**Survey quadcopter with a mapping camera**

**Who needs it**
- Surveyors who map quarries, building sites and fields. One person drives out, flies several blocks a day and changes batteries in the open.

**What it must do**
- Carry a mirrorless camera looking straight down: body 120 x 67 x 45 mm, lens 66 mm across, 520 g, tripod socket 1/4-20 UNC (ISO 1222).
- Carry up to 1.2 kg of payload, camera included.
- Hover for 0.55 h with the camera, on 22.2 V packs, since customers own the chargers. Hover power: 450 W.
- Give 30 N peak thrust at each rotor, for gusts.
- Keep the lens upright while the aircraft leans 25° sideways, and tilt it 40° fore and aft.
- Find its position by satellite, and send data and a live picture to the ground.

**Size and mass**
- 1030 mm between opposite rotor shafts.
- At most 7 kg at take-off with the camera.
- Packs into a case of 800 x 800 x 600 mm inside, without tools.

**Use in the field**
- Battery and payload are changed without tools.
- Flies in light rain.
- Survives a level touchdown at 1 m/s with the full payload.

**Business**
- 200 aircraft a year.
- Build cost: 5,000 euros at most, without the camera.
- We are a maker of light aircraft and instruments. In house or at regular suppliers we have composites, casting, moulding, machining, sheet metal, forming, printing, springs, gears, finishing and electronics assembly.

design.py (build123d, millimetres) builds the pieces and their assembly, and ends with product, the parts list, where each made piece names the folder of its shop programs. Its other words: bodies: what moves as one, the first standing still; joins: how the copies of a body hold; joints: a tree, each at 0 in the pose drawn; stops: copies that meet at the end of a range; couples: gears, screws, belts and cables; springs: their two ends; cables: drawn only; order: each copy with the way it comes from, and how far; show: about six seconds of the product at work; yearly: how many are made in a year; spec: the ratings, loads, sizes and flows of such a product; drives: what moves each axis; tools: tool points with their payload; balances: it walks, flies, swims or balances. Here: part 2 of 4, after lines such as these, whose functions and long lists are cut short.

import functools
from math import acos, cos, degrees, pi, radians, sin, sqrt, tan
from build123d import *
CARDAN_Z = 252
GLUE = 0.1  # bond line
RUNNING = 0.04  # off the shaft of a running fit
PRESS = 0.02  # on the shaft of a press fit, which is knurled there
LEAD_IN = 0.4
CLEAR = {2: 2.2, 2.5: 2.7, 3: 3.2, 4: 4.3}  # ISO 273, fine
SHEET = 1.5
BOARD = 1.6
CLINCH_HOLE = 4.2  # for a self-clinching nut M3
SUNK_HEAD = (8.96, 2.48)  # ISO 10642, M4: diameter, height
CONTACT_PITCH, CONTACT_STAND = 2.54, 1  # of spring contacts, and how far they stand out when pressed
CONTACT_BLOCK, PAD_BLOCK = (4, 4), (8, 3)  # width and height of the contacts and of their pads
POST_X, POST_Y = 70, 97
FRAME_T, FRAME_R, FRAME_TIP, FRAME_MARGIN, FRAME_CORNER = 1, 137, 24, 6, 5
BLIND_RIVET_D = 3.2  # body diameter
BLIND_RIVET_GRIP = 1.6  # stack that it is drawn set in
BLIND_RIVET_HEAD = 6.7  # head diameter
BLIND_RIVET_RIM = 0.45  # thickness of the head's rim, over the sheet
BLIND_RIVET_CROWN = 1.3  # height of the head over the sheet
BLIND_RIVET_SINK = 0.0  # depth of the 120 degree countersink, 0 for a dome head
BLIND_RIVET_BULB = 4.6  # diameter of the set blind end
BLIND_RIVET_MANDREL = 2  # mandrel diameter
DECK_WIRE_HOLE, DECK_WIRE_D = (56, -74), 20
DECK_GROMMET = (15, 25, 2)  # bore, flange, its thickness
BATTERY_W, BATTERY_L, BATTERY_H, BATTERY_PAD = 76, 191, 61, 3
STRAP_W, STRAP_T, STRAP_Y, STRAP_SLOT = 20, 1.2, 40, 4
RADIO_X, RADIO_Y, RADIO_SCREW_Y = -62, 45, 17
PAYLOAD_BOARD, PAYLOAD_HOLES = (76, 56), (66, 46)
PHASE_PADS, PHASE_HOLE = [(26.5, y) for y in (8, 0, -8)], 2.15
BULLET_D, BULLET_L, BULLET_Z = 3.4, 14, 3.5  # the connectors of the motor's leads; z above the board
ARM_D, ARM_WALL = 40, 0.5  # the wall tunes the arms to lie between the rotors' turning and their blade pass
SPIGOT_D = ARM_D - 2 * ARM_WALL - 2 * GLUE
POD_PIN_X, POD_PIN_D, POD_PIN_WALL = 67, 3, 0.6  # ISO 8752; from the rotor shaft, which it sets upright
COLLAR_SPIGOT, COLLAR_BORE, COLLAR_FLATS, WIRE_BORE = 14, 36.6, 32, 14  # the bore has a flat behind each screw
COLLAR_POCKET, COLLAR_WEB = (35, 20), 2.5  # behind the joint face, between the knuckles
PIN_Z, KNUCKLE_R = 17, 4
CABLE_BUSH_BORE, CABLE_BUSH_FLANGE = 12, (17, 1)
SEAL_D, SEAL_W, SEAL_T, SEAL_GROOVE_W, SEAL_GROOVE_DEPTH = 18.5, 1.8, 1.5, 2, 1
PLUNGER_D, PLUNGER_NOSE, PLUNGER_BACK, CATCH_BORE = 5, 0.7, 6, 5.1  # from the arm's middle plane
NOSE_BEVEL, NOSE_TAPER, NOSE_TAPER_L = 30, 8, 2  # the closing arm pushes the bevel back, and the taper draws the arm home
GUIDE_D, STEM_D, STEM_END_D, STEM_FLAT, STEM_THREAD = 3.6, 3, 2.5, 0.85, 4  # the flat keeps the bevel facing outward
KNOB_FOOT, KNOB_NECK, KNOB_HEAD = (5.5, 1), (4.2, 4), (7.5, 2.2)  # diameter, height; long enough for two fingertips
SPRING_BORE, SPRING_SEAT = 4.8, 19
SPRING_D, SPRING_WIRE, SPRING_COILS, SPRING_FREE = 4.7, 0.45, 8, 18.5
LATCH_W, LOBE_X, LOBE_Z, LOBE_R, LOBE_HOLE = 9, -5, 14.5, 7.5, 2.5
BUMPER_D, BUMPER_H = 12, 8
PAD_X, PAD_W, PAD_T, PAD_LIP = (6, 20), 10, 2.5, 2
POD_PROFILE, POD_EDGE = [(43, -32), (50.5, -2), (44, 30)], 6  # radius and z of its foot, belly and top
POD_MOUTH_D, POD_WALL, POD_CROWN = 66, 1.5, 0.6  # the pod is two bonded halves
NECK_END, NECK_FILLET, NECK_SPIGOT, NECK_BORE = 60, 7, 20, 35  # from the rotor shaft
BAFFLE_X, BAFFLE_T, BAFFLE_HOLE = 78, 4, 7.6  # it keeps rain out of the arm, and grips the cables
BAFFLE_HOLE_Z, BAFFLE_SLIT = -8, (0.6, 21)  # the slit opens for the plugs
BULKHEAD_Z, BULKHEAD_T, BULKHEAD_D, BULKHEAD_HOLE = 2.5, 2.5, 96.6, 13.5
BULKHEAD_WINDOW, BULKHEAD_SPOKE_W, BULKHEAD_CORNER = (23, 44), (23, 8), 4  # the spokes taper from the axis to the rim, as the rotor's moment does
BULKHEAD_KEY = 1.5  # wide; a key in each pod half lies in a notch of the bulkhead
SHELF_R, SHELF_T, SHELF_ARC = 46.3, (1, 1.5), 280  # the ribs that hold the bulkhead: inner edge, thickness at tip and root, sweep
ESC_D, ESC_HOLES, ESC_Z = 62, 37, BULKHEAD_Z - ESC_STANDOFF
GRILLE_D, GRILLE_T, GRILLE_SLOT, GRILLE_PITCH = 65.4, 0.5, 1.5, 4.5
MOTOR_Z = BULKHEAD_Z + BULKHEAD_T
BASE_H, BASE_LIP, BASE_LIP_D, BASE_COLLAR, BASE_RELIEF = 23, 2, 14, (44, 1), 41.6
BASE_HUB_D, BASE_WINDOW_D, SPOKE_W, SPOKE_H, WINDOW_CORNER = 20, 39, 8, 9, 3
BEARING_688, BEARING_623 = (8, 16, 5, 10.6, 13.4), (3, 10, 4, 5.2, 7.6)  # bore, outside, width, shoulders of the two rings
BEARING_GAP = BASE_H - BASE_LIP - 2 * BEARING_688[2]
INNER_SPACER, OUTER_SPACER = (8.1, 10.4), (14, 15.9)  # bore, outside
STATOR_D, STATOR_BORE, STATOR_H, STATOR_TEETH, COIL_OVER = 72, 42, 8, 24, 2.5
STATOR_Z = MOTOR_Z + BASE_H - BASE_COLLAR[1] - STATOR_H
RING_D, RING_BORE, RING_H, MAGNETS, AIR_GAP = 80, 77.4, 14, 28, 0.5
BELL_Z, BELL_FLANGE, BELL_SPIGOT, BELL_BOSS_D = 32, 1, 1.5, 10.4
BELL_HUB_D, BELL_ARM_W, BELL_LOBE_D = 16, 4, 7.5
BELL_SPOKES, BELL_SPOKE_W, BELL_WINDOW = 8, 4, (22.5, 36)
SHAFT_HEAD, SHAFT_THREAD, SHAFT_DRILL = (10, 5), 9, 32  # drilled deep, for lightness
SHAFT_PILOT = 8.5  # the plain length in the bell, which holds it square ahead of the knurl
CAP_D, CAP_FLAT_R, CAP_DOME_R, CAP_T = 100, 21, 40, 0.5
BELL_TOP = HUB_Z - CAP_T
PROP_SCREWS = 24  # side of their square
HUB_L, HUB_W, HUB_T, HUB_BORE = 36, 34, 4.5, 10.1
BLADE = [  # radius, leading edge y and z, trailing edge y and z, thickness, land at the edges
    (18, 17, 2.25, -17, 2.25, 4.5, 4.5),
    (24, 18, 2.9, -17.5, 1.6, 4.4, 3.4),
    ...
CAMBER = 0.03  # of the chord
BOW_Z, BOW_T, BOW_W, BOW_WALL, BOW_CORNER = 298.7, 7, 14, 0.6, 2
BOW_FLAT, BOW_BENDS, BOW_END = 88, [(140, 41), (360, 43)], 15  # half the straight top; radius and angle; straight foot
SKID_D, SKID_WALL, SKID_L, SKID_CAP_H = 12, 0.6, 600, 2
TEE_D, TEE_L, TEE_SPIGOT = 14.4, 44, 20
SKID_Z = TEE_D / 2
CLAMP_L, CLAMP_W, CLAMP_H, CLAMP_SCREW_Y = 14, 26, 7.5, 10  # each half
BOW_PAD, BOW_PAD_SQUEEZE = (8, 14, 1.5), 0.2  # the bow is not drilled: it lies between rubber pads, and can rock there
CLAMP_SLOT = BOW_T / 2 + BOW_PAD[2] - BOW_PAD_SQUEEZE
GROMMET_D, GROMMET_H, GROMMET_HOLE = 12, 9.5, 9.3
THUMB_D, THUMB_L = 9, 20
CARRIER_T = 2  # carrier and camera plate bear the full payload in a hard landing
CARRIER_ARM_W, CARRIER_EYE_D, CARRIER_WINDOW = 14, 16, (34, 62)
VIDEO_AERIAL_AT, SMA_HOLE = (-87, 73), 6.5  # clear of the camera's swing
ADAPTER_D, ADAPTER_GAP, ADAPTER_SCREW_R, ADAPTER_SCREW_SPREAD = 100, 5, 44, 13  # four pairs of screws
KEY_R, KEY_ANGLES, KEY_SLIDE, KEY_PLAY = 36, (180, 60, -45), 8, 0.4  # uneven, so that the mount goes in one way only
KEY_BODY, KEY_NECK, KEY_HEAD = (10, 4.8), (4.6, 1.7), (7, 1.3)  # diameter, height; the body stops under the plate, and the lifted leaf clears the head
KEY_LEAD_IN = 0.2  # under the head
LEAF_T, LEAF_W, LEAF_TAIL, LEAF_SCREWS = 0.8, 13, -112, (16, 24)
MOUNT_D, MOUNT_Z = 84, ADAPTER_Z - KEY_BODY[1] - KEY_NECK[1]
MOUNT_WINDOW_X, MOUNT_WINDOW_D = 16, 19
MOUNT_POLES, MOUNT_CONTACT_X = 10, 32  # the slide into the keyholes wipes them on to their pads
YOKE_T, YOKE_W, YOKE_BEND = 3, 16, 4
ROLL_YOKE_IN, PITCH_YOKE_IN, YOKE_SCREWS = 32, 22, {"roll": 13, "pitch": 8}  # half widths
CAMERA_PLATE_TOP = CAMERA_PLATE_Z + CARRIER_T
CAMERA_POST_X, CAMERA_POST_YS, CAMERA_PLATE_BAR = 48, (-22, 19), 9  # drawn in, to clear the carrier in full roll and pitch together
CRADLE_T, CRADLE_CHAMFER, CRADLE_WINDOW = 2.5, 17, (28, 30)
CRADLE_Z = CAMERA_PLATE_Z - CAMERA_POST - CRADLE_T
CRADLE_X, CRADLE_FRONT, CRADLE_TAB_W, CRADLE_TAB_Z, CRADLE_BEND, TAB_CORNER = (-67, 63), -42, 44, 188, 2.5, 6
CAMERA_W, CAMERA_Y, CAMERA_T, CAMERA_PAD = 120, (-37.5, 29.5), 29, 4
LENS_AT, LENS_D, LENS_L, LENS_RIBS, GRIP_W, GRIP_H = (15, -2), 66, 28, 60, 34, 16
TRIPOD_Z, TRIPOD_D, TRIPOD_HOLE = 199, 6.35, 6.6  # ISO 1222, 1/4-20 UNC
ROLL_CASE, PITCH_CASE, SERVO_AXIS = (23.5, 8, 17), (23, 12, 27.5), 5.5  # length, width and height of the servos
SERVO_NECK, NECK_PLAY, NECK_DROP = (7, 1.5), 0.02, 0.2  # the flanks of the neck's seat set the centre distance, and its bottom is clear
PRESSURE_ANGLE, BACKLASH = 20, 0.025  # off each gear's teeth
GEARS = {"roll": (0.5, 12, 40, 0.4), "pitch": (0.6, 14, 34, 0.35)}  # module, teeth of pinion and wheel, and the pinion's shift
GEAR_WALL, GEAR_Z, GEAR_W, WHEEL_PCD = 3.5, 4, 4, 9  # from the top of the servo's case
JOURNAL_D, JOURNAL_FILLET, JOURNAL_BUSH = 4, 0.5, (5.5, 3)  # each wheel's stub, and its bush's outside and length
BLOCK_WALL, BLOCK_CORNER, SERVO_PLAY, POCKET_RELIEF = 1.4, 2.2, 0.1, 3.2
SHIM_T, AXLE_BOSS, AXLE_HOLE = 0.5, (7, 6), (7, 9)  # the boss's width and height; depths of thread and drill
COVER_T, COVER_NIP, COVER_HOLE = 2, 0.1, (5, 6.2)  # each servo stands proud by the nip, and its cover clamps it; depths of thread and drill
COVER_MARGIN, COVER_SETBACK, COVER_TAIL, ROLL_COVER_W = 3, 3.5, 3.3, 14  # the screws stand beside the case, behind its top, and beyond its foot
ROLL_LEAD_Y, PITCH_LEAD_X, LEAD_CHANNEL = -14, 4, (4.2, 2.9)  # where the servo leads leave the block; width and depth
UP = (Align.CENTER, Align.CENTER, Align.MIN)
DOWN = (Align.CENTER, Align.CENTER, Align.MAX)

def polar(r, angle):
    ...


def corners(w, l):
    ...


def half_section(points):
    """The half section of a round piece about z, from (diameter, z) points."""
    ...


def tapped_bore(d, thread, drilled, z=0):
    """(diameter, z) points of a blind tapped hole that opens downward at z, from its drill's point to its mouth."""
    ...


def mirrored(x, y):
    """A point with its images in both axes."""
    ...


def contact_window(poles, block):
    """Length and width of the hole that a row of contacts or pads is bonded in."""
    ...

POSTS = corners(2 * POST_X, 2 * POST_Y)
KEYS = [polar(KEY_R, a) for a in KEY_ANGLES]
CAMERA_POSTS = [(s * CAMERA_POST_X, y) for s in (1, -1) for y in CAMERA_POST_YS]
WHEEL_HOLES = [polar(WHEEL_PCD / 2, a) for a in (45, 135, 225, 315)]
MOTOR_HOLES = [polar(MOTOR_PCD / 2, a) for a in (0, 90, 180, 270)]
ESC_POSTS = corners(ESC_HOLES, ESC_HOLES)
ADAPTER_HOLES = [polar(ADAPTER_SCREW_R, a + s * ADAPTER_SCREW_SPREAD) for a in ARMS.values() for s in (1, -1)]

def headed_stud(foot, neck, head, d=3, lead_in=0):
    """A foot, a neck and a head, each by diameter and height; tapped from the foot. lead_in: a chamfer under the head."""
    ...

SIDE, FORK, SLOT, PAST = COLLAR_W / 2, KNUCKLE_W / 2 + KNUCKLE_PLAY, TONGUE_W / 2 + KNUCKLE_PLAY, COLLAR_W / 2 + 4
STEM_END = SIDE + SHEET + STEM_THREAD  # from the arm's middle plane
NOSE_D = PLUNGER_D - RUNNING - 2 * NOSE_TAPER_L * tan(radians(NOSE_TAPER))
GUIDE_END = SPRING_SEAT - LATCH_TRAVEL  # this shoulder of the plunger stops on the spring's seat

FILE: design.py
def make_latch_plunger():
    """z = 0 is the arm's middle plane; the nose points to +z, and its bevel to +x. The arm's weight bears on its other side."""
    d, nose = PLUNGER_D - RUNNING, PLUNGER_NOSE
    end = [(0, -STEM_END), (STEM_END_D - 0.6, -STEM_END), (STEM_END_D, 0.3 - STEM_END), (STEM_END_D, -SIDE)]  # M2.5
    stem = [(STEM_D, -SIDE), (STEM_D, -GUIDE_END), (GUIDE_D, -GUIDE_END), (GUIDE_D, -PLUNGER_BACK)]
    with BuildPart() as plunger:
        revolve(half_section(end + stem + [(d, -PLUNGER_BACK), (d, nose - NOSE_TAPER_L), (NOSE_D, nose), (0, nose)]), Axis.Z)
        split(bisect_by=Plane(origin=(-PLUNGER_D / 2, 0, nose), z_dir=(sin(radians(NOSE_BEVEL)), 0, cos(radians(NOSE_BEVEL)))), keep=Keep.BOTTOM)
        with Locations((STEM_FLAT, 0, -SIDE)):
            Box(STEM_D, STEM_D, STEM_END, align=(Align.MIN, Align.CENTER, Align.MAX), mode=Mode.SUBTRACT)
    return plunger.part


def make_latch_knob():
    return headed_stud(KNOB_FOOT, KNOB_NECK, KNOB_HEAD, STEM_END_D)


def make_fold_seal():
    return sleeve(SEAL_D - SEAL_W, SEAL_D + SEAL_W, SEAL_T)


def make_latch_spring():
    with BuildPart() as spring:
        with BuildSketch():
            Circle(SPRING_D / 2)
            Circle(SPRING_D / 2 - SPRING_WIRE, mode=Mode.SUBTRACT)
        extrude(amount=SPRING_SEAT - PLUNGER_BACK)
    return spring.part


def make_latch_plate():
    with BuildPart() as plate:
        with BuildSketch() as outline:
            SlotCenterToCenter(2 * PIN_Z, LATCH_W, rotation=90)
            with Locations((LOBE_X, LOBE_Z)):
                Circle(LOBE_R)  # for the fingers
            fillet(outline.vertices().filter_by_position(Axis.Y, 0, LOBE_Z), 8)
            with Locations((0, PIN_Z)):
                Circle((STEM_END_D + GLUE) / 2, mode=Mode.SUBTRACT)
            with Locations((STEM_FLAT + GLUE / 2, PIN_Z)):
                Rectangle(1, STEM_D, align=(Align.MIN, Align.CENTER))  # it bears on the plunger's flat
            with Locations((0, -PIN_Z)):
                Circle(CLEAR[4] / 2, mode=Mode.SUBTRACT)
            with Locations((LOBE_X - 1, LOBE_Z)):
                Circle(LOBE_HOLE / 2, mode=Mode.SUBTRACT)
        extrude(amount=SHEET)
    return plate.part


STOP_X = ARM_D / 2 + PAD_T - PIN_Z  # behind the joint face, where pad and bumper meet


def make_fold_bumper():
    with BuildPart() as bumper:
        with Locations((-STOP_X - BUMPER_D / 2, 0, 3 - ARM_D / 2)):
            Cylinder(BUMPER_D / 2, BUMPER_H + 3, align=DOWN)
        fillet(bumper.edges().sort_by(Axis.Z)[0], 3.5)
        Cylinder(ARM_D / 2 + GLUE, 4 * BUMPER_D, rotation=(0, 90, 0), mode=Mode.SUBTRACT)
    return bumper.part


def make_fold_pad():
    (x0, x1), low = PAD_X, -ARM_D / 2 - PAD_T
    with BuildPart() as pad:
        with BuildSketch(Plane.XZ):
            Polygon((x0, low), (x1 - 6, low), (x1 - 3, low - PAD_LIP), (x1, low - PAD_LIP), (x1, low - PAD_LIP + 1.2), (x1 - 3, low + 0.6), (x1 - 5, low + 5), (x0, low + 5), align=None)
        extrude(amount=PAD_W / 2, both=True)
        Cylinder(ARM_D / 2 + GLUE, 4 * x1, rotation=(0, 90, 0), mode=Mode.SUBTRACT)
    return pad.part


# ---------------------------------------------------------------- pod and motor; the origin is on the rotor shaft


@functools.cache
def pod_form(inset, neck):
    """The barrel, shrunk by an even amount, with a neck of that diameter blended into it."""
    (r0, z0), (r1, z1), (r2, z2) = POD_PROFILE
    with BuildPart() as form:
        with BuildSketch(Plane.YZ) as section:
            with BuildLine():
                flank = [(r0 - inset * 0.65, z0 + inset + POD_CROWN), (r1 - inset, z1), (r2 - inset * 1.1, z2)]
                ThreePointArc(*flank)
                Polyline(flank[2], (0, z2), (0, z0 + inset), (POD_MOUTH_D / 2, z0 + inset), flank[0])
            make_face()
            fillet(section.vertices().filter_by_position(Axis.Y, z0, z1).sort_by(Axis.X)[-1], POD_EDGE - inset)
        revolve(axis=Axis.Z)
        with Locations(Rot(0, -90, 0)):
            Cylinder(neck / 2, NECK_END, align=UP)
        fillet([e for e in form.edges() if e.geom_type == GeomType.BSPLINE and e.bounding_box().max.X < -NECK_BORE], NECK_FILLET + inset)
    return form.part


@functools.cache
def pod_outside():
    end = NECK_END + NECK_SPIGOT
    spigot = half_section([(0, NECK_END), (SPIGOT_D, NECK_END), (SPIGOT_D, end - 1), (SPIGOT_D - 2 * LEAD_IN, end - 0.1), (NECK_BORE, end), (0, end)])
    with BuildPart() as outside:
        add(pod_form(0, ARM_D))
        with Locations(Rot(0, -90, 0)):
            add(revolve(spigot, Axis.Z, mode=Mode.PRIVATE))
    return outside.part


@functools.cache
def pod_room():
    """The inside with its three openings."""
    (tip, root), wall = SHELF_T, POD_PROFILE[1][0]
    lean = (root - tip) / 2
    with BuildPart() as room:
        add(pod_form(POD_WALL, NECK_BORE))
        with BuildSketch(Plane.XZ.rotated((0, 0, -SHELF_ARC / 2))):
            for z, s in ((BULKHEAD_Z - GLUE, -1), (MOTOR_Z + GLUE, 1)):
                Polygon(*[(SHELF_R, z + s * lean), (wall, z - s * lean), (wall, z + s * (root + lean)), (SHELF_R, z + s * (lean + tip))][::s], align=None)
        revolve(axis=Axis.Z, revolution_arc=SHELF_ARC, mode=Mode.SUBTRACT)
        with BuildSketch(Plane.XY.offset(BULKHEAD_Z - 1)):
            with PolarLocations(SHELF_R + 0.5, 2, start_angle=90):
                Polygon((0, -BULKHEAD_KEY / 2), (4, -BULKHEAD_KEY / 2 - GLUE), (4, BULKHEAD_KEY / 2 + GLUE), (0, BULKHEAD_KEY / 2), align=None)
        extrude(amount=BULKHEAD_T + 2, mode=Mode.SUBTRACT)
        with Locations((-NECK_END, 0, 0)):
            Cylinder(NECK_BORE / 2, NECK_SPIGOT, rotation=(0, -90, 0), align=UP)
        with Locations((0, 0, POD_PROFILE[0][1])):
            Cylinder(POD_MOUTH_D / 2, POD_WALL + 1, align=UP)
    return room.part


def pod_half(keep):
    with BuildPart() as half:
        add(pod_outside())
        add(pod_room(), mode=Mode.SUBTRACT)
        with Locations((-POD_PIN_X, 0, 0)):
            Cylinder(POD_PIN_D / 2 + 0.05, ARM_D, rotation=(90, 0, 0), mode=Mode.SUBTRACT)
        split(bisect_by=Plane.ZX, keep=keep)
    return half.part


def make_left_pod_half():
    return pod_half(Keep.TOP)


def make_right_pod_half():
    return pod_half(Keep.BOTTOM)


def bulkhead_windows():
    (r0, r1), (root, tip) = BULKHEAD_WINDOW, BULKHEAD_SPOKE_W
    with BuildSketch() as windows:
        Circle(r1)
        Circle(r0, mode=Mode.SUBTRACT)
        with PolarLocations(0, 4, start_angle=45):
            Polygon((0, -root / 2), (r1, -tip / 2), (r1, tip / 2), (0, root / 2), align=None, mode=Mode.SUBTRACT)
        fillet(windows.vertices(), BULKHEAD_CORNER)
    return windows.sketch


def make_motor_bulkhead():
    with BuildPart() as bulkhead:
        with BuildSketch():
            Circle(BULKHEAD_D / 2)
            Circle(BULKHEAD_HOLE / 2, mode=Mode.SUBTRACT)
            add(bulkhead_windows(), mode=Mode.SUBTRACT)
            with PolarLocations(SHELF_R, 2, start_angle=90):
                Rectangle(4, BULKHEAD_KEY + 2 * GLUE, align=(Align.MIN, Align.CENTER), mode=Mode.SUBTRACT)
            with Locations(*MOTOR_HOLES):
                Circle(CLEAR[4] / 2, mode=Mode.SUBTRACT)
            with Locations(*ESC_POSTS):
                Circle(CLEAR[3] / 2, mode=Mode.SUBTRACT)
        extrude(amount=BULKHEAD_T)
    return bulkhead.part


def make_neck_baffle():
    """Its +x points down."""
    with BuildPart() as baffle:
        with BuildSketch():
            Circle((NECK_BORE - GLUE) / 2)
            with Locations((-BAFFLE_HOLE_Z, 0)):
                Circle(BAFFLE_HOLE / 2, mode=Mode.SUBTRACT)
                Rectangle(*BAFFLE_SLIT[::-1], align=(Align.MAX, Align.CENTER), mode=Mode.SUBTRACT)
        extrude(amount=BAFFLE_T)
    return baffle.part


def make_pod_grille():
    with BuildPart() as grille:
        with BuildSketch():
            Circle(GRILLE_D / 2)
            for k in range(-5, 6):
                y = k * GRILLE_PITCH
                half = sqrt((GRILLE_D / 2 - 4) ** 2 - y * y) if abs(k) < 3 else ESC_HOLES / 2 - 5
                with Locations((0, y)):
                    SlotOverall(2 * round(half), GRILLE_SLOT, mode=Mode.SUBTRACT)
            with Locations(*ESC_POSTS):
                Circle(CLEAR[3] / 2, mode=Mode.SUBTRACT)
        extrude(amount=GRILLE_T)
    return grille.part


def spoked(r0, r1, spokes, width, start=0):
    """The windows that are left between spokes, with a cutter's corners."""
    with BuildSketch() as windows:
        Circle(r1)
        Circle(r0, mode=Mode.SUBTRACT)
        with PolarLocations(0, spokes, start_angle=start):
            Rectangle(r1 + 1, width, align=(Align.MIN, Align.CENTER), mode=Mode.SUBTRACT)
        fillet(windows.vertices(), WINDOW_CORNER)
    return windows.sketch


def make_motor_base():
    bore, seat, (collar_d, collar_h) = BEARING_688[1], STATOR_BORE - RUNNING, BASE_COLLAR
    lip, collar_z = BASE_H - BASE_LIP, BASE_H - collar_h
    inside = [(BASE_LIP_D, BASE_H), (BASE_LIP_D, lip), (bore, lip), (bore, LEAD_IN), (bore + 2 * LEAD_IN, 0)]  # H7, for two 688 bearings
    outside = [(BASE_RELIEF - 2 * LEAD_IN, 0), (BASE_RELIEF, LEAD_IN), (BASE_RELIEF, collar_z - STATOR_H - 1), (seat, collar_z - STATOR_H), (seat, collar_z), (collar_d, collar_z), (collar_d, BASE_H)]
    with BuildPart() as base:
        revolve(half_section(inside + outside), Axis.Z)
        with BuildSketch(Plane.XY.offset(SPOKE_H)):
            Circle(BASE_WINDOW_D / 2)
            Circle(BASE_HUB_D / 2, mode=Mode.SUBTRACT)
        extrude(amount=BASE_H, mode=Mode.SUBTRACT)
        extrude(spoked(BASE_HUB_D / 2, BASE_WINDOW_D / 2, 4, SPOKE_W), amount=SPOKE_H, mode=Mode.SUBTRACT)
        with Locations(*[(x, y, SPOKE_H) for x, y in MOTOR_HOLES]):
            Hole(4 / 2, SPOKE_H)  # M4
    return base.part


BEARING_TOP = MOTOR_Z + BASE_H - BASE_LIP


def bell_cross():
    """The raised cross that carries cap and propeller."""
    with BuildSketch() as cross:
        Circle(BELL_HUB_D / 2)
        with PolarLocations(0, 2, start_angle=45, angular_range=180):
            Rectangle(PROP_SCREWS * sqrt(2), BELL_ARM_W)
        with Locations(*corners(PROP_SCREWS, PROP_SCREWS)):
            Circle(BELL_LOBE_D / 2)
    with BuildSketch() as milled:
        add(offset(offset(cross.sketch, WINDOW_CORNER, mode=Mode.PRIVATE), -WINDOW_CORNER, mode=Mode.PRIVATE))
    return milled.sketch


def make_motor_bell():
    bore, spigot, web, top = BEARING_688[0], RING_BORE - RUNNING, BELL_Z - BELL_SPIGOT, BELL_Z + BELL_FLANGE
    turned = [(bore, BEARING_TOP), (BELL_BOSS_D, BEARING_TOP), (BELL_BOSS_D, web), (spigot - 2 * LEAD_IN, web), (spigot, web + LEAD_IN), (spigot, BELL_Z), (RING_D, BELL_Z), (RING_D, top), (bore, top)]
    with BuildPart() as bell:
        revolve(half_section(turned), Axis.Z)
        with BuildSketch(Plane.XY.offset(top)):
            add(bell_cross())
        extrude(amount=BELL_TOP - top)
        extrude(spoked(*BELL_WINDOW, BELL_SPOKES, BELL_SPOKE_W), amount=BELL_TOP, mode=Mode.SUBTRACT)
        with Locations((0, 0, BELL_TOP)):
            Hole(bore / 2, BELL_TOP)  # H7
            with Locations(*corners(PROP_SCREWS, PROP_SCREWS)):
                Hole(3 / 2, BELL_TOP)  # M3
    return bell.part


SHAFT_END = MOTOR_Z + 0.2  # short of the lower bearing's face, so that the screw clamps the inner rings


def make_motor_shaft():
    d, (head, head_h) = BEARING_688[0], SHAFT_HEAD
    top = BELL_TOP + head_h
    outside = [(d - 2 * LEAD_IN, SHAFT_END), (d, SHAFT_END + LEAD_IN), (d, BEARING_TOP + SHAFT_PILOT), (d + PRESS, BEARING_TOP + SHAFT_PILOT + 0.5), (d + PRESS, BELL_TOP), (head, BELL_TOP), (head, top - LEAD_IN), (head - 2 * LEAD_IN, top), (0, top)]
    with BuildPart() as shaft:
        revolve(half_section(tapped_bore(5, SHAFT_THREAD, SHAFT_DRILL, SHAFT_END) + outside), Axis.Z)
    return shaft.part


def sleeve(bore, outside, length):
    with BuildPart() as ring:
        with BuildSketch():
            Circle(outside / 2)
            Circle(bore / 2, mode=Mode.SUBTRACT)
        extrude(amount=length)
    return ring.part


def make_inner_spacer():
    return sleeve(*INNER_SPACER, BEARING_GAP)


def make_outer_spacer():
    return sleeve(*OUTER_SPACER, BEARING_GAP)


def make_rain_cap():
    """z = 0 is the propeller's seat."""
    with BuildPart() as cap:
        with BuildSketch(Plane.XZ):
            with Locations((CAP_FLAT_R, -CAP_DOME_R)):
                Circle(CAP_DOME_R)
                Circle(CAP_DOME_R - CAP_T, mode=Mode.SUBTRACT)
            rim = Vector(CAP_D / 2 - CAP_FLAT_R, sqrt(CAP_DOME_R**2 - (CAP_D / 2 - CAP_FLAT_R) ** 2)) * 2
            Polygon((CAP_FLAT_R, -CAP_DOME_R), (CAP_FLAT_R + rim.X, rim.Y - CAP_DOME_R), (CAP_FLAT_R, CAP_DOME_R), align=None, mode=Mode.INTERSECT)
            with Locations((HUB_BORE / 2, 0)):
                Rectangle(CAP_FLAT_R - HUB_BORE / 2, CAP_T, align=(Align.MIN, Align.MAX))
        revolve(axis=Axis.Z)
        with Locations(*corners(PROP_SCREWS, PROP_SCREWS)):
            Hole(CLEAR[3] / 2, CAP_T)
    return cap.part


# ---------------------------------------------------------------- landing gear


def bow_course():
    """Points (x, z) of half a bow from the middle of its top: the ends of its straights and arcs."""
    points, angle = [Vector(0, 0), Vector(BOW_FLAT, 0)], 0
    for r, turn in BOW_BENDS:
        a, b = radians(angle), radians(angle + turn)
        points.append(points[-1] + Vector(sin(b) - sin(a), cos(b) - cos(a)) * r)
        angle += turn
    return points + [points[-1] + Vector(*polar(BOW_END, -angle))], angle


BOW_POINTS, FOOT_ANGLE = bow_course()
TEE_SHOULDER = (BOW_Z + BOW_POINTS[-1].Y - SKID_Z) / sin(radians(FOOT_ANGLE))
SKID_X = BOW_POINTS[-1].X + TEE_SHOULDER * cos(radians(FOOT_ANGLE))


def make_bow():
    with BuildPart() as bow:
        with BuildLine(Plane.XZ) as course:
            points = [(p.X, p.Y) for p in BOW_POINTS]
            Line(*points[:2])
            for (r, _), a, b in zip(BOW_BENDS, points[1:], points[2:]):
                RadiusArc(a, b, r)
            Line(*points[-2:])
        with BuildSketch(Plane.YZ):
            RectangleRounded(BOW_W, BOW_T, BOW_CORNER)
            RectangleRounded(BOW_W - 2 * BOW_WALL, BOW_T - 2 * BOW_WALL, BOW_CORNER - BOW_WALL, mode=Mode.SUBTRACT)
        sweep(path=course.line)
        mirror(about=Plane.YZ)
    return bow.part


def make_skid():
    with BuildPart() as skid:
        with BuildSketch(Plane.XZ):
            Circle(SKID_D / 2)
            Circle(SKID_D / 2 - SKID_WALL, mode=Mode.SUBTRACT)
        extrude(amount=SKID_L / 2, both=True)
    return skid.part


def tee_section():
    """The sleeve, and the blend from it up to the bow's end."""
    with BuildSketch() as section:
        Circle(TEE_D / 2)
        reach = sqrt((BOW_T / 2) ** 2 + TEE_SHOULDER**2)
        x, y = polar(TEE_D / 2, degrees(acos(BOW_T / 2 / reach) - acos(TEE_D / 2 / reach)))
        Polygon((x, y), (BOW_T / 2, TEE_SHOULDER), (-BOW_T / 2, TEE_SHOULDER), (-x, y), align=None)
    return section.sketch


def tee_spigot():
    """Inside the bow."""
    gap = 2 * (BOW_WALL + GLUE)
    with BuildSketch() as spigot:
        RectangleRounded(BOW_T - gap, BOW_W - gap, BOW_CORNER - gap / 2)
    return spigot.sketch


def make_skid_tee():
    with BuildPart() as tee:
        Cylinder(TEE_D / 2, TEE_L, rotation=(90, 0, 0))
        with BuildSketch(Plane.XZ):
            add(tee_section())
        extrude(amount=BOW_W / 2, both=True)
        with BuildSketch(Plane.XY.offset(TEE_SHOULDER)):
            add(tee_spigot())
        extrude(amount=TEE_SPIGOT)
        chamfer(tee.edges().group_by(Axis.Z)[-1], LEAD_IN)
        Cylinder(SKID_D / 2 + GLUE, TEE_L, rotation=(90, 0, 0), mode=Mode.SUBTRACT)
    return tee.part


def clamp_half(screw_hole):
    """The slot is open to +z; a countersunk screw points down out of its floor."""
    with BuildPart() as clamp:
        Box(CLAMP_L, CLAMP_W, CLAMP_H, align=UP)
        with Locations((0, 0, CLAMP_H)):
            Box(CLAMP_L, BOW_W + 2 * GLUE, CLAMP_SLOT, align=DOWN, mode=Mode.SUBTRACT)
            with Locations(*mirrored(0, CLAMP_SCREW_Y)):
                Hole(screw_hole / 2, CLAMP_H)
        with Locations((0, 0, CLAMP_H - CLAMP_SLOT)):
            CounterSinkHole(CLEAR[4] / 2, SUNK_HEAD[0] / 2, CLAMP_H, 90)
    return clamp.part


def make_leg_clamp():
    return clamp_half(3)  # M3


def make_clamp_cap():
    return clamp_half(CLEAR[3])


def make_bow_pad():
    return brick(BOW_PAD, 1)

def make_thumb_nut():
    edge = 2 * LEAD_IN
    outside = [(THUMB_D - edge, 0), (THUMB_D, LEAD_IN), (THUMB_D, THUMB_L - LEAD_IN), (THUMB_D - edge, THUMB_L)]
    inside = [(4, THUMB_L), (4, 0)]  # M4
    with BuildPart() as nut:
        revolve(half_section(outside + inside), Axis.Z)
    return nut.part


# ---------------------------------------------------------------- camera mount


def bar(a, b, width):
    """A strip with round ends between two points."""
    with BuildSketch() as strip:
        SlotCenterPoint(((a[0] + b[0]) / 2, (a[1] + b[1]) / 2), b, width)
    return strip.sketch


def make_carrier():
    with BuildPart() as carrier:
        with BuildSketch():
            Circle(ADAPTER_D / 2)
            for x, y in POSTS:
                add(bar((0.3 * x, 0.3 * y), (x, y), CARRIER_ARM_W))
            add(bar((-0.7 * POST_X, 0.7 * POST_Y), VIDEO_AERIAL_AT, CARRIER_ARM_W))
            with Locations(*POSTS):
                Circle(CARRIER_EYE_D / 2)
                Circle(GROMMET_HOLE / 2, mode=Mode.SUBTRACT)
            with Locations(VIDEO_AERIAL_AT):
                Circle(SMA_HOLE / 2, mode=Mode.SUBTRACT)
            with Locations(*ADAPTER_HOLES, *corners(*PAYLOAD_HOLES)):
                Circle(CLEAR[3] / 2, mode=Mode.SUBTRACT)
            RectangleRounded(*CARRIER_WINDOW, 6, mode=Mode.SUBTRACT)
            with Locations((MOUNT_CONTACT_X, 0)):  # for the contacts' lead
                SlotOverall(MOUNT_POLES * CONTACT_PITCH, 10, rotation=90, mode=Mode.SUBTRACT)
        extrude(amount=CARRIER_T)
    return carrier.part


def make_adapter_plate():
    with BuildPart() as plate:
        with BuildSketch():
            Circle(ADAPTER_D / 2)
            for x, y in KEYS:
                add(bar((x, y), (x + KEY_SLIDE, y), KEY_NECK[0] + KEY_PLAY), mode=Mode.SUBTRACT)
                with Locations((x + KEY_SLIDE, y)):
                    Circle((KEY_HEAD[0] + 1.5 * KEY_PLAY) / 2, mode=Mode.SUBTRACT)
            with Locations(*ADAPTER_HOLES):
                Circle(CLEAR[3] / 2, mode=Mode.SUBTRACT)
            with Locations(*[(x, 0) for x in LEAF_SCREWS]):
                Circle(CLINCH_HOLE / 2, mode=Mode.SUBTRACT)
            with Locations(*mirrored(0, 22)):
                Circle(11, mode=Mode.SUBTRACT)
            with Locations((MOUNT_CONTACT_X, 0)):
                Rectangle(*contact_window(MOUNT_POLES, CONTACT_BLOCK)[::-1], mode=Mode.SUBTRACT)
        extrude(amount=SHEET)
    return plate.part


def make_release_leaf():
    with BuildPart() as leaf:
        with BuildSketch():
            add(bar((LEAF_TAIL + LEAF_W / 2, 0), (LEAF_SCREWS[1] - 1, 0), LEAF_W))
            with Locations(*[(x, 0) for x in LEAF_SCREWS]):
                Circle(CLEAR[3] / 2, mode=Mode.SUBTRACT)
            with Locations(KEYS[0]):
                Circle((KEY_HEAD[0] + KEY_PLAY) / 2, mode=Mode.SUBTRACT)
        extrude(amount=LEAF_T)
    return leaf.part


def make_key_stud():
    return headed_stud(KEY_BODY, KEY_NECK, KEY_HEAD, lead_in=KEY_LEAD_IN)


def make_mount_plate():
    with BuildPart() as plate:
        with BuildSketch():
            Circle(MOUNT_D / 2)
            with Locations(*KEYS, (0, YOKE_SCREWS["roll"]), (0, -YOKE_SCREWS["roll"])):
                Circle(CLEAR[3] / 2, mode=Mode.SUBTRACT)
            with PolarLocations(MOUNT_WINDOW_X, 2):  # the pitch yoke's lugs and its wheel swing into these
                Circle(MOUNT_WINDOW_D / 2, mode=Mode.SUBTRACT)
            with Locations((MOUNT_CONTACT_X, 0)):
                Rectangle(*contact_window(MOUNT_POLES, PAD_BLOCK)[::-1], mode=Mode.SUBTRACT)
        extrude(amount=SHEET)
    return plate.part


ROLL_YOKE_H, PITCH_YOKE_H = MOUNT_Z - CARDAN_Z, CARDAN_Z - CAMERA_PLATE_TOP
LUG_HOLE, AXLE_SEAT = 4, BEARING_623[1] + 0.05


def yoke(inside, height, screws):
    """A U on z = 0 with its lugs up; the axis runs along x at that height. A gear wheel is screwed to the +x lug, the bearing sits in the other."""
    outside = inside + YOKE_T
    with BuildPart() as u:
        with BuildSketch(Plane.XZ):
            with Locations((0, 2 * height)):
                RectangleRounded(2 * outside, 4 * height, YOKE_BEND + YOKE_T)
                RectangleRounded(2 * inside, 4 * height - 2 * YOKE_T, YOKE_BEND, mode=Mode.SUBTRACT)
        extrude(amount=YOKE_W / 2, both=True)
        with BuildSketch(Plane.YZ):
            Rectangle(YOKE_W, height, align=(Align.CENTER, Align.MIN))
            with Locations((0, height)):
                Circle(YOKE_W / 2)
        extrude(amount=outside, both=True, mode=Mode.INTERSECT)
        with Locations(Location((outside, 0, height), (0, 90, 0))):
            Hole(LUG_HOLE / 2, YOKE_T)
            with Locations(*WHEEL_HOLES):
                Hole(CLEAR[2] / 2, YOKE_T)
        with Locations(Location((-outside, 0, height), (0, -90, 0))):
            Hole(AXLE_SEAT / 2, YOKE_T)  # the bearing is set with retaining compound
        with Locations((screws, 0, YOKE_T), (-screws, 0, YOKE_T)):
            Hole(3 / 2, YOKE_T)  # M3
    return u.part


def make_roll_yoke():
    return yoke(ROLL_YOKE_IN, ROLL_YOKE_H, YOKE_SCREWS["roll"])


def make_pitch_yoke():
    return yoke(PITCH_YOKE_IN, PITCH_YOKE_H, YOKE_SCREWS["pitch"])


def gear_outline(module, teeth, shift):
    """Involute teeth; one lies on +x."""
    angle, r = radians(PRESSURE_ANGLE), module * teeth / 2
    base, tip, root = r * cos(angle), r + module * (1 + shift), r - module * (1.25 - shift)
    half = (pi / 2 + 2 * shift * tan(angle) - BACKLASH / module) / teeth + tan(angle) - angle
    low = max(base, root)
    flank = [(at, degrees(half - tan(acos(base / at)) + acos(base / at))) for at in (low, (low + tip) / 2, tip)]
    up, down = ([polar(at, s * turn) for at, turn in flank] for s in (1, -1))
    with BuildSketch(mode=Mode.PRIVATE) as tooth:
        with BuildLine():
            ThreePointArc(*up)
            ThreePointArc(up[-1], (tip, 0), down[-1])
            ThreePointArc(*down)
            Polyline(down[0], polar(root - module, -flank[0][1]), polar(root - module, flank[0][1]), up[0])
        make_face()
    with BuildSketch() as gear:
        Circle(root)
        with PolarLocations(0, teeth):
            add(tooth.sketch)
    return gear.sketch


def gear_wheel(axis):
    """It is screwed to its yoke's lug, and its stub runs in a bush of the block."""
    module, _, teeth, shift = GEARS[axis]
    d, end = JOURNAL_D - RUNNING, GEAR_WALL - JOURNAL_BUSH[1]
    with BuildPart() as wheel:
        with BuildSketch(Plane.XY.offset(GEAR_Z)):
            add(gear_outline(module, teeth, -shift))
        extrude(amount=GEAR_W)
        revolve(half_section([(0, end), (d - 2 * LEAD_IN, end), (d, end + LEAD_IN), (d, GEAR_Z), (0, GEAR_Z)]), Axis.Z)
        fillet([e for e in wheel.edges().filter_by(GeomType.CIRCLE) if e.is_closed and abs(e.center().Z - GEAR_Z) < GLUE], JOURNAL_FILLET)
        with Locations(*[(x, y, GEAR_Z + GEAR_W) for x, y in WHEEL_HOLES]):
            Hole(2 / 2, GEAR_W)  # M2
    return wheel.part


def make_roll_wheel():
    return gear_wheel("roll")


def make_pitch_wheel():
    return gear_wheel("pitch")


# A servo's own z is its output axis, and z = 0 the top of its case; the long end of the case lies toward +x, and so does its wheel.
ROLL_WHEEL = Plane(origin=(0, GEAR_Z + GEAR_W - ROLL_YOKE_IN, 0), x_dir=(1, 0, 0), z_dir=(0, -1, 0)).location
PITCH_WHEEL = Plane(origin=(PITCH_YOKE_IN - GEAR_Z - GEAR_W, 0, 0), x_dir=(0, -1, 0), z_dir=(1, 0, 0)).location
ROLL_SERVO, PITCH_SERVO = (wheel * Pos(-module * (z1 + z2) / 2, 0, 0) for wheel, (module, z1, z2, _) in zip((ROLL_WHEEL, PITCH_WHEEL), GEARS.values()))
ROLL_AXLE = Location((0, ROLL_YOKE_IN - SHIM_T, 0), (-90, 0, 0))
PITCH_AXLE = Location((SHIM_T - PITCH_YOKE_IN, 0, 0), (0, -90, 0))


def beside_servo(place, x, z):
    """A point in a servo's middle plane, seen from above."""
    point = (place * Pos(x, 0, z)).position
    return round(point.X, 3), round(point.Y, 3)


def cover_screws(place, case):
    """One on each side of the case, close behind the pinion."""
    return [beside_servo(place, x, -COVER_SETBACK) for x in (-SERVO_AXIS - COVER_MARGIN, case[0] - SERVO_AXIS + COVER_MARGIN)]


ROLL_SCREWS = cover_screws(ROLL_SERVO, ROLL_CASE)
PITCH_SCREWS = cover_screws(PITCH_SERVO, PITCH_CASE) + [beside_servo(PITCH_SERVO, PITCH_CASE[0] / 2 - SERVO_AXIS, -PITCH_CASE[2] - COVER_TAIL)]
ROLL_DECK, PITCH_DECK = (case[1] / 2 - COVER_NIP for case in (ROLL_CASE, PITCH_CASE))  # the block's top round each servo
ROLL_SOLE, PITCH_SOLE = (-case[1] / 2 - BLOCK_WALL for case in (ROLL_CASE, PITCH_CASE))  # its underside
COVER_SCREWS = [Pos(x, y, deck) for deck, screws in ((ROLL_DECK, ROLL_SCREWS), (PITCH_DECK, PITCH_SCREWS)) for x, y in screws]
BLOCK_FRONT, BLOCK_SIDE = ROLL_WHEEL.position.Y - GEAR_WALL, PITCH_WHEEL.position.X + GEAR_WALL  # the faces toward the wheels
BLOCK_STEP, BLOCK_REAR = PITCH_SCREWS[1][1] - COVER_MARGIN, PITCH_SERVO.position.Y + SERVO_AXIS + SERVO_PLAY + BLOCK_WALL


def block_outline():
    """Round the two servos, with an ear for each screw that stands out, and a boss for each axle."""
    (ear_x, ear_y), (screw_x, _) = ROLL_SCREWS
    wall, boss, margin = SERVO_PLAY + BLOCK_WALL, AXLE_BOSS[0] / 2, COVER_MARGIN
    rear_ear, roll_end, pitch_end = PITCH_SCREWS[0][1] + margin, ROLL_AXLE.position.Y, PITCH_AXLE.position.X
    inside = [(screw_x + margin, BLOCK_STEP), (boss, rear_ear), (-boss, BLOCK_REAR), (ear_x + margin - wall, ear_y + margin)]
    with BuildSketch() as outline:
        Polygon(
            (screw_x + margin, BLOCK_FRONT), inside[0], (BLOCK_SIDE, BLOCK_STEP), (BLOCK_SIDE, rear_ear), inside[1], (boss, roll_end), (-boss, roll_end), inside[2],
            (PITCH_SERVO.position.X - PITCH_CASE[2] - wall, BLOCK_REAR), (pitch_end, boss), (pitch_end, -boss), inside[3], (ear_x - margin, ear_y + margin), (ear_x - margin, BLOCK_FRONT),
            align=None,
        )
        fillet([outline.vertices().sort_by_distance(corner)[0] for corner in inside], BLOCK_CORNER)
    return outline.sketch


def servo_pocket(place, case):
    """Seen from above; its corners are relieved for the case's edges."""
    a, b = Vector(beside_servo(place, -SERVO_AXIS, 0)), Vector(beside_servo(place, case[0] - SERVO_AXIS, -case[2]))
    w, l, inset = abs(a.X - b.X) + 2 * SERVO_PLAY, abs(a.Y - b.Y) + 2 * SERVO_PLAY, POCKET_RELIEF / sqrt(2) - SERVO_PLAY
    with BuildSketch() as pocket:
        with Locations((a + b) / 2):
            Rectangle(w, l)
            with Locations(*corners(w - inset, l - inset)):
                Circle(POCKET_RELIEF / 2)
    return pocket.sketch


def neck_seat():
    """A slot for a servo's neck at the origin, open toward +y."""
    with BuildSketch() as seat:
        with Locations((0, PITCH_DECK - NECK_DROP)):
            SlotCenterToCenter(2 * PITCH_DECK, SERVO_NECK[0] + NECK_PLAY, rotation=90)
    return seat.sketch


def tapped_hole(d, depths):
    """The room of a blind tapped hole that runs down from z = 0."""
    with BuildPart() as room:
        revolve(half_section([(0, 0)] + [(across, -z) for across, z in tapped_bore(d, *depths)]), Axis.Z)
    return room.part


def make_cardan_block():
    """The two servos lie crosswise in its pockets. Each wheel's bush and the seat for its servo's neck are in one wall.."""
    (width, depth), boss, end = LEAD_CHANNEL, AXLE_BOSS[1] / 2, ROLL_AXLE.position.Y
    with BuildPart() as block:
        extrude(block_outline(), amount=2 * PITCH_DECK, both=True)
        with BuildSketch(Plane.YZ):
            under = [(BLOCK_FRONT, ROLL_SOLE), (BLOCK_STEP, ROLL_SOLE), (BLOCK_STEP, PITCH_SOLE), (BLOCK_REAR, PITCH_SOLE), (BLOCK_REAR, -boss), (end, -boss)]
            Polygon(*under, (end, PITCH_DECK), (BLOCK_STEP, PITCH_DECK), (BLOCK_STEP, ROLL_DECK), (BLOCK_FRONT, ROLL_DECK), align=None)
        extrude(amount=ROLL_YOKE_IN, both=True, mode=Mode.INTERSECT)
        for place, case in ((ROLL_SERVO, ROLL_CASE), (PITCH_SERVO, PITCH_CASE)):
            with BuildSketch(Plane.XY.offset(-case[1] / 2)):
                add(servo_pocket(place, case))
            extrude(amount=2 * PITCH_CASE[1], mode=Mode.SUBTRACT)
            axis = place.z_axis.direction
            with BuildSketch(Plane(origin=place.position, x_dir=Vector(0, 0, 1).cross(axis), z_dir=axis)):
                add(neck_seat())
            extrude(amount=GEAR_WALL, mode=Mode.SUBTRACT)
        with Locations(ROLL_WHEEL, PITCH_WHEEL):
            Cylinder(JOURNAL_BUSH[0] / 2, GEAR_WALL, align=UP, mode=Mode.SUBTRACT)  # H7
        with Locations((0, ROLL_LEAD_Y, ROLL_DECK)):  # channels for the leads
            Box(PITCH_YOKE_IN, width, depth, align=(Align.MIN, Align.CENTER, Align.MAX), mode=Mode.SUBTRACT)
        with Locations((PITCH_LEAD_X, 0, PITCH_DECK)):
            Box(width, ROLL_YOKE_IN, depth, align=(Align.CENTER, Align.MIN, Align.MAX), mode=Mode.SUBTRACT)
        with Locations((PITCH_LEAD_X, BLOCK_REAR, PITCH_DECK)):  # the roll axle's boss is level with that channel's floor
            Box(PITCH_YOKE_IN, ROLL_YOKE_IN, depth, align=(Align.MAX, Align.MIN, Align.MAX), mode=Mode.SUBTRACT)
        with Locations(ROLL_AXLE, PITCH_AXLE):
            add(tapped_hole(3, AXLE_HOLE), mode=Mode.SUBTRACT)  # M3
        with Locations(*COVER_SCREWS):
            add(tapped_hole(2.5, COVER_HOLE), mode=Mode.SUBTRACT)  # M2.5
    return block.part


def make_cardan_cover():
    """It clamps the pitch servo on the floor of its pocket.."""
    with BuildPart() as cover:
        with BuildSketch():
            Polygon(*PITCH_SCREWS[::-1], align=None)
            offset(amount=COVER_MARGIN)
            with Locations(*PITCH_SCREWS):
                Circle(CLEAR[2.5] / 2, mode=Mode.SUBTRACT)
        extrude(amount=COVER_T)
    return cover.part


def make_roll_servo_cover():
    """It clamps the roll servo likewise.."""
    (left, _), (right, _) = ROLL_SCREWS
    with BuildPart() as cover:
        with BuildSketch():
            with Locations(((left + right) / 2, ROLL_SERVO.position.Y)):
                RectangleRounded(right - left + 2 * COVER_MARGIN, ROLL_COVER_W, 2, align=(Align.CENTER, Align.MIN))
            with Locations(*ROLL_SCREWS):
                Circle(CLEAR[2.5] / 2, mode=Mode.SUBTRACT)
        extrude(amount=COVER_T)
    return cover.part


def make_camera_plate():
    with BuildPart() as plate:
        with BuildSketch() as outline:
            Rectangle(2 * CAMERA_POST_X, YOKE_W)
            for s in (1, -1):
                add(bar(*[(s * CAMERA_POST_X, y) for y in CAMERA_POST_YS], CAMERA_PLATE_BAR))
            fillet([v for v in outline.vertices() if abs(abs(v.Y) - YOKE_W / 2) < 0.01], 8)
            with Locations(*CAMERA_POSTS, (YOKE_SCREWS["pitch"], 0), (-YOKE_SCREWS["pitch"], 0)):
                Circle(CLEAR[3] / 2, mode=Mode.SUBTRACT)
        extrude(amount=CARRIER_T)
    return plate.part


CRADLE_REAR = CAMERA_Y[1] - CRADLE_BEND - 2  # the plate's rear edge, short of the bend


def cradle_plate():
    """Its front corners are cut off, to clear the carrier"""
    (x0, x1), front, rear, cut = CRADLE_X, CRADLE_FRONT, CRADLE_REAR, CRADLE_CHAMFER
    with BuildSketch() as plate:
        Polygon((x0 + cut, front), (x1 - cut, front), (x1, front + cut), (x1, rear), (x0, rear), (x0, front + cut), align=None)
        fillet(plate.vertices(), 4)
        with Locations((LENS_AT[0], rear)):
            Rectangle(CRADLE_TAB_W, 4)
        with Locations(*[(s * 21, -16) for s in (1, -1)]):
            RectangleRounded(*CRADLE_WINDOW, 6, mode=Mode.SUBTRACT)
        with Locations(*CAMERA_POSTS):
            Circle(CLEAR[3] / 2, mode=Mode.SUBTRACT)
    return plate.sketch


def make_camera_cradle():
    """z = 0 is the plate's underside; a tab hangs at the rear, for the tripod screw."""
    y, low = CAMERA_Y[1], CRADLE_TAB_Z - CRADLE_Z
    with BuildPart() as cradle:
        extrude(cradle_plate(), amount=CRADLE_T)
        with BuildSketch(Plane.YZ.offset(LENS_AT[0])):
            with Locations((y - CRADLE_BEND, -CRADLE_BEND)):
                Circle(CRADLE_BEND + CRADLE_T)
                Circle(CRADLE_BEND, mode=Mode.SUBTRACT)
                Rectangle(10, 10, align=Align.MIN, mode=Mode.INTERSECT)
            with Locations((y, low)):
                Rectangle(CRADLE_T, -low - CRADLE_BEND, align=Align.MIN)
        extrude(amount=CRADLE_TAB_W / 2, both=True)
        fillet(cradle.edges().filter_by(Axis.Y).group_by(Axis.Z)[0], TAB_CORNER)
        with Locations(Location((LENS_AT[0], y + CRADLE_T, TRIPOD_Z - CRADLE_Z), (-90, 0, 0))):
            Hole(TRIPOD_HOLE / 2, CRADLE_T)
    return cradle.part


def make_camera_pad():
    with BuildPart() as pad:
        with BuildSketch():
            with Locations((0, (CRADLE_FRONT + CRADLE_REAR) / 2)):
                RectangleRounded(86, 60, 4)
                RectangleRounded(72, 44, 4, mode=Mode.SUBTRACT)
        extrude(amount=CAMERA_PAD)
    return pad.part


# ---------------------------------------------------------------- bought parts

BUTTON_HEADS = {2.5: (4.7, 1.4, 1.5), 3: (5.7, 1.65, 2), 4: (7.6, 2.2, 2.5), 5: (9.5, 2.75, 3)}  # ISO 7380: diameter, height, key
NUTS = {3: (5.5, 2.4), 4: (7, 3.2), 10: (12, 2.5)}  # across flats, height


def make_button_screw(d, length):
    head, height, key = BUTTON_HEADS[d]
    with BuildPart() as screw:
        with BuildSketch(Plane.XZ):
            with BuildLine():
                Polyline((0.4 * head / 2 + 0.3, height), (0, height), (0, -length), (0.38 * d, -length), (d / 2, 0.12 * d - length), (d / 2, 0), (head / 2, 0), (head / 2, 0.15 * height))
                RadiusArc((head / 2, 0.15 * height), (0.4 * head / 2 + 0.3, height), -0.6 * head)
            make_face()
        revolve(axis=Axis.Z)
        with BuildSketch(Plane.XY.offset(height)):
            RegularPolygon(key / 2, 6, major_radius=False)
        extrude(amount=-0.6 * height, mode=Mode.SUBTRACT)
    return screw.part


def make_sunk_screw(length):
    """ISO 10642, M4; z = 0 is the top of its head."""
    head, height = SUNK_HEAD
    with BuildPart() as screw:
        revolve(half_section([(0, 0), (head, 0), (4, -height), (4, 0.4 - length), (3.2, -length), (0, -length)]), Axis.Z)
        with BuildSketch():
            RegularPolygon(2.5 / 2, 6, major_radius=False)
        extrude(amount=-0.7 * height, mode=Mode.SUBTRACT)
    return screw.part


def make_blind_rivet_body():
    bore, back = BLIND_RIVET_MANDREL / 2, -BLIND_RIVET_GRIP
    with BuildPart() as body:
        with BuildSketch(Plane.XZ):
            with BuildLine():
                Polyline((BLIND_RIVET_HEAD / 2, BLIND_RIVET_RIM), (BLIND_RIVET_HEAD / 2, 0), (BLIND_RIVET_D / 2, -BLIND_RIVET_SINK), (BLIND_RIVET_D / 2, back))
                Spline((BLIND_RIVET_D / 2, back), (BLIND_RIVET_BULB / 2, back - 0.4 * BLIND_RIVET_D), (0.54 * BLIND_RIVET_D, back - BLIND_RIVET_D), tangents=((1, 0), (-0.2, -1)))  # swollen by the mandrel
                Polyline((0.54 * BLIND_RIVET_D, back - BLIND_RIVET_D), (bore, back - BLIND_RIVET_D), (bore, BLIND_RIVET_CROWN))
                ThreePointArc((bore, BLIND_RIVET_CROWN), (0.32 * BLIND_RIVET_HEAD, BLIND_RIVET_RIM + 0.72 * (BLIND_RIVET_CROWN - BLIND_RIVET_RIM)), (BLIND_RIVET_HEAD / 2, BLIND_RIVET_RIM))
            make_face()
        revolve(axis=Axis.Z)
    return body.part


def make_blind_rivet_mandrel():
    top, tail = 0.3 * BLIND_RIVET_CROWN, -BLIND_RIVET_GRIP - BLIND_RIVET_D
    with BuildPart() as mandrel:
        with Locations((0, 0, (top + tail) / 2)):
            Cylinder(BLIND_RIVET_MANDREL / 2, top - tail)  # broken off inside the head
        with Locations((0, 0, tail - 0.2 * BLIND_RIVET_D)):
            Cylinder(0.46 * BLIND_RIVET_D, 0.4 * BLIND_RIVET_D)
        fillet(mandrel.edges().group_by(Axis.Z)[0], 0.25 * BLIND_RIVET_D)
    return mandrel.part


def make_pod_pin():
    """A slotted spring pin, as it sits."""
    d = POD_PIN_D + PRESS
    with BuildPart() as pin:
        Cylinder(d / 2, ARM_D)
        chamfer(pin.edges().filter_by(GeomType.CIRCLE), 0.3)
        Cylinder(d / 2 - POD_PIN_WALL, ARM_D, mode=Mode.SUBTRACT)
        Box(d, 0.3, ARM_D, align=(Align.MIN, Align.CENTER, Align.CENTER), mode=Mode.SUBTRACT)
    return pin.part


def make_contacts(poles):
    """A row along x; z = 0 is the face of the pads that they press on, and the body lies below."""
    width, height = CONTACT_BLOCK
    with BuildPart() as row:
        with Locations((0, 0, -CONTACT_STAND)):
            Box(poles * CONTACT_PITCH, width, height, align=DOWN)
        with GridLocations(CONTACT_PITCH, 1, poles, 1):
            Cone(0.8, 0.3, CONTACT_STAND, align=DOWN)
    return row.part


def make_contact_pads(poles):
    """A row along x, with a ramp on each side; z = 0 is its face, and the body lies above."""
    width, height = PAD_BLOCK
    with BuildPart() as row:
        Box(poles * CONTACT_PITCH, width, height, align=UP)
        chamfer(row.edges().filter_by(Axis.X).group_by(Axis.Z)[0], 1.2)
    return row.part


def make_pan_screw(d, length, head, height):
    with BuildPart() as screw:
        Cylinder(head / 2, height, align=UP)
        fillet(screw.edges().sort_by(Axis.Z)[-1], height / 2)
        Cylinder(d / 2, length, align=DOWN)
        with Locations((0, 0, height)):
            Box(0.55 * head, 0.12 * head, height / 2, align=DOWN, mode=Mode.SUBTRACT)
            Box(0.12 * head, 0.55 * head, height / 2, align=DOWN, mode=Mode.SUBTRACT)
    return screw.part


def hexagon(across, height, bore):
    with BuildPart() as nut:
        with BuildSketch():
            RegularPolygon(across / 2, 6, major_radius=False)
            Circle(bore / 2, mode=Mode.SUBTRACT)
        extrude(amount=height)
    return nut.part


def make_nut(d):
    return hexagon(*NUTS[d], d)


def make_insert_nut():
    """ISO 10511, M3."""
    with BuildPart() as nut:
        add(make_nut(3))
        revolve(half_section([(3, NUTS[3][1]), (5.2, NUTS[3][1]), (5.2, 3.6), (4.4, 4), (3, 4)]), Axis.Z)
    return nut.part


def make_clinch_nut():
    """M3; z = 0 is the sheet's face."""
    with BuildPart() as nut:
        revolve(half_section([(3, -0.9), (CLINCH_HOLE, -0.9), (CLINCH_HOLE, 0), (6.3, 0), (6.3, 1.5), (3, 1.5)]), Axis.Z)
    return nut.part


def make_standoff(length):
    return hexagon(5.5, length, 3)


def make_stud_standoff(length, d=3, stud=6):
    """The stud stands up from z = 0, the body hangs below."""
    with BuildPart() as standoff:
        with BuildSketch():
            RegularPolygon(NUTS[d][0] / 2, 6, major_radius=False)
        extrude(amount=-length)
        Cylinder(d / 2, stud, align=UP)
        with Locations((0, 0, -length)):
            Cylinder(d / 2, stud, align=UP, mode=Mode.SUBTRACT)
    return standoff.part


def make_insert(d, length):
    with BuildPart() as insert:
        Cylinder((d + 1) / 2, length, align=DOWN)
        Hole(d / 2)
    return insert.part


def make_inner_ring(bearing):
    return sleeve(bearing[0], bearing[3], bearing[2])


def make_outer_ring(bearing):
    bore, outside, width, inner, shoulder = bearing
    with BuildPart() as ring:  # with its balls and seals
        revolve(half_section([(outside, 0), (outside, width), (shoulder, width), (shoulder, width - 0.3), (inner + RUNNING / 2, width - 0.3), (inner + RUNNING / 2, 0.3), (shoulder, 0.3), (shoulder, 0)]), Axis.Z)
    return ring.part


def make_cable_bush():
    """z = 0 is the joint face; the flange lies behind the collar's web."""
    (flange, t), mouth = CABLE_BUSH_FLANGE, CABLE_BUSH_BORE + 1
    with BuildPart() as bush:
        outside = [(WIRE_BORE - GLUE, 0), (WIRE_BORE - GLUE, COLLAR_WEB), (flange, COLLAR_WEB), (flange, COLLAR_WEB + t)]
        revolve(half_section(outside + [(mouth, COLLAR_WEB + t), (CABLE_BUSH_BORE, COLLAR_WEB), (CABLE_BUSH_BORE, 1), (mouth, 0)]), Axis.Z)
    return bush.part


def make_deck_grommet():
    """z = 0 is the deck's top."""
    bore, flange, t = DECK_GROMMET
    groove = [(flange, 0), (DECK_WIRE_D, 0), (DECK_WIRE_D, -FRAME_T), (flange, -FRAME_T)]
    with BuildPart() as grommet:
        revolve(half_section([(bore, t), (flange, t), *groove, (flange, -FRAME_T - t), (bore, -FRAME_T - t)]), Axis.Z)
        fillet([e for face in grommet.faces().sort_by(Axis.Z)[:: len(grommet.faces()) - 1] for e in face.edges()], 0.4 * t)
    return grommet.part


def make_phase_connector():
    """The socket with the lead's plug in it; z = 0 is the board's top, and the lead leaves toward -x."""
    with BuildPart() as connector:
        with Locations((0, 0, -BOARD)):
            Cylinder((PHASE_HOLE - RUNNING) / 2, BOARD + BULLET_Z, align=UP)
        with Locations(Location((BULLET_D / 2, 0, BULLET_Z), (0, -90, 0))):
            Cylinder(BULLET_D / 2, BULLET_L + BULLET_D / 2, align=UP)
    return connector.part


def make_e_clip(groove, outside, t):
    mouth = [(0, 0.42 * groove), (0.3 * groove, 0.42 * groove), (0.57 * outside, 0.31 * outside)]
    with BuildPart() as clip:
        with BuildSketch():
            Circle(outside / 2)
            Circle(groove / 2, mode=Mode.SUBTRACT)
            Polygon(*[(x, -y) for x, y in mouth], *mouth[::-1], align=None, mode=Mode.SUBTRACT)
        extrude(amount=t)
    return clip.part


def make_stator():
    """The laminated core with its coils; z = 0 is the underside of the stack."""
    yoke_r, shoe_r = STATOR_BORE / 2 + 2.5, STATOR_D / 2 - 1.3
    with BuildPart() as stator:
        with BuildSketch():
            Circle(STATOR_D / 2)
            Circle(shoe_r, mode=Mode.SUBTRACT)
            with PolarLocations(shoe_r, STATOR_TEETH, start_angle=180 / STATOR_TEETH):
                Rectangle(4, 1.8, mode=Mode.SUBTRACT)
            Circle(yoke_r)
            with PolarLocations((yoke_r + shoe_r) / 2, STATOR_TEETH):
                Rectangle(shoe_r - yoke_r + 1, 2.8)
            Circle(STATOR_BORE / 2, mode=Mode.SUBTRACT)
        extrude(amount=STATOR_H)
        with BuildSketch(Plane.YZ.offset(yoke_r + 0.7), mode=Mode.PRIVATE) as turns:
            with Locations((0, STATOR_H / 2)):
                SlotOverall(STATOR_H + 2 * COIL_OVER, 5.8, rotation=90)
        coil = extrude(turns.sketch, amount=shoe_r - yoke_r - 1.4, mode=Mode.PRIVATE)
        with PolarLocations(0, STATOR_TEETH):
            add(coil)
    return stator.part


def make_magnet_ring():
    """z = 0 is its top edge."""
    inner = STATOR_D / 2 + AIR_GAP
    with BuildPart() as ring:
        Cylinder(RING_D / 2, RING_H, align=DOWN)
        Hole(RING_BORE / 2)
        with BuildSketch(Plane.XY.offset(STATOR_Z - BELL_Z - 0.5)):
            with PolarLocations(inner, MAGNETS):
                Rectangle(RING_BORE / 2 - inner + 0.2, 6.5, align=(Align.MIN, Align.CENTER))
        extrude(amount=STATOR_H + 1)
    return ring.part


AEROFOIL = [(0, 0), (0.06, 0.52), (0.16, 0.86), (0.32, 1), (0.5, 0.9), (0.68, 0.65), (0.85, 0.33), (1, 0)]  # share of the chord, share of the thickness over the land


def blade_points(row):
    """Points of a blade section's back and face, from the leading edge to the trailing edge."""
    x, y0, z0, y1, z1, thick, land = row
    arch = CAMBER * (y0 - y1) * (1 - land / HUB_T)
    middle = [(y0 + (y1 - y0) * u, z0 + (z1 - z0) * u + 4 * arch * u * (1 - u), land + (thick - land) * t) for u, t in AEROFOIL]
    return [[Vector(x, y, z + s * t / 2) for y, z, t in middle] for s in (1, -1)]


@functools.cache
def blade():
    sections = []
    for row in BLADE:
        back, face = blade_points(row)
        shares = [u for u, _ in AEROFOIL]
        sections.append(Face(Wire([Edge.make_spline(back, parameters=shares), Edge.make_line(back[-1], face[-1]), Edge.make_spline(face, parameters=shares), Edge.make_line(face[0], back[0])])))
    with BuildPart() as lofted:
        loft(sections)
    return lofted.part


def make_propeller(hand):
    """hand: 1 turns anticlockwise seen from above, -1 clockwise."""
    one = blade() if hand > 0 else mirror(blade(), Plane.XZ)
    with BuildPart() as prop:
        Box(HUB_L, HUB_W, HUB_T, align=UP)
        with PolarLocations(0, 2):
            add(one)
        with Locations((0, 0, HUB_T)):
            Hole(HUB_BORE / 2, HUB_T)
            with Locations(*corners(PROP_SCREWS, PROP_SCREWS)):
                Hole(CLEAR[3] / 2, HUB_T)
    return prop.part


def brick(size, corner):
    with BuildPart() as case:
        with BuildSketch():
            RectangleRounded(*size[:2], corner)
        extrude(amount=size[2])
    return case.part


def make_battery():
    with BuildPart() as pack:
        Box(BATTERY_W, BATTERY_L, BATTERY_H, align=UP)
        fillet(pack.edges(), 3)
    return pack.part


def make_battery_strap():
    """z = 0 is the deck's underside."""
    height = FRAME_T + BATTERY_PAD + BATTERY_H
    with BuildPart() as strap:
        with BuildSketch(Plane.XZ):
            with Locations((0, height / 2)):
                RectangleRounded(BATTERY_W + 2 * STRAP_T, height + 2 * STRAP_T, 2.5 + STRAP_T)
                RectangleRounded(BATTERY_W, height, 2.5, mode=Mode.SUBTRACT)
            with Locations((12, height + STRAP_T)):
                Rectangle(40, STRAP_T, align=(Align.CENTER, Align.MIN))  # the hook-and-loop lap
        extrude(amount=STRAP_W / 2, both=True)
    return strap.part


def make_radio(size):
    with BuildPart() as radio:
        add(brick(size, 2))
        with Locations((0, RADIO_SCREW_Y), (0, -RADIO_SCREW_Y)):
            Cylinder(3 / 2, 5, align=UP, mode=Mode.SUBTRACT)  # M3
        with Locations(Location((0, -size[1] / 2, size[2] / 2), (90, 0, 0))):
            Cylinder(3, 6, align=UP)  # aerial socket
    return radio.part
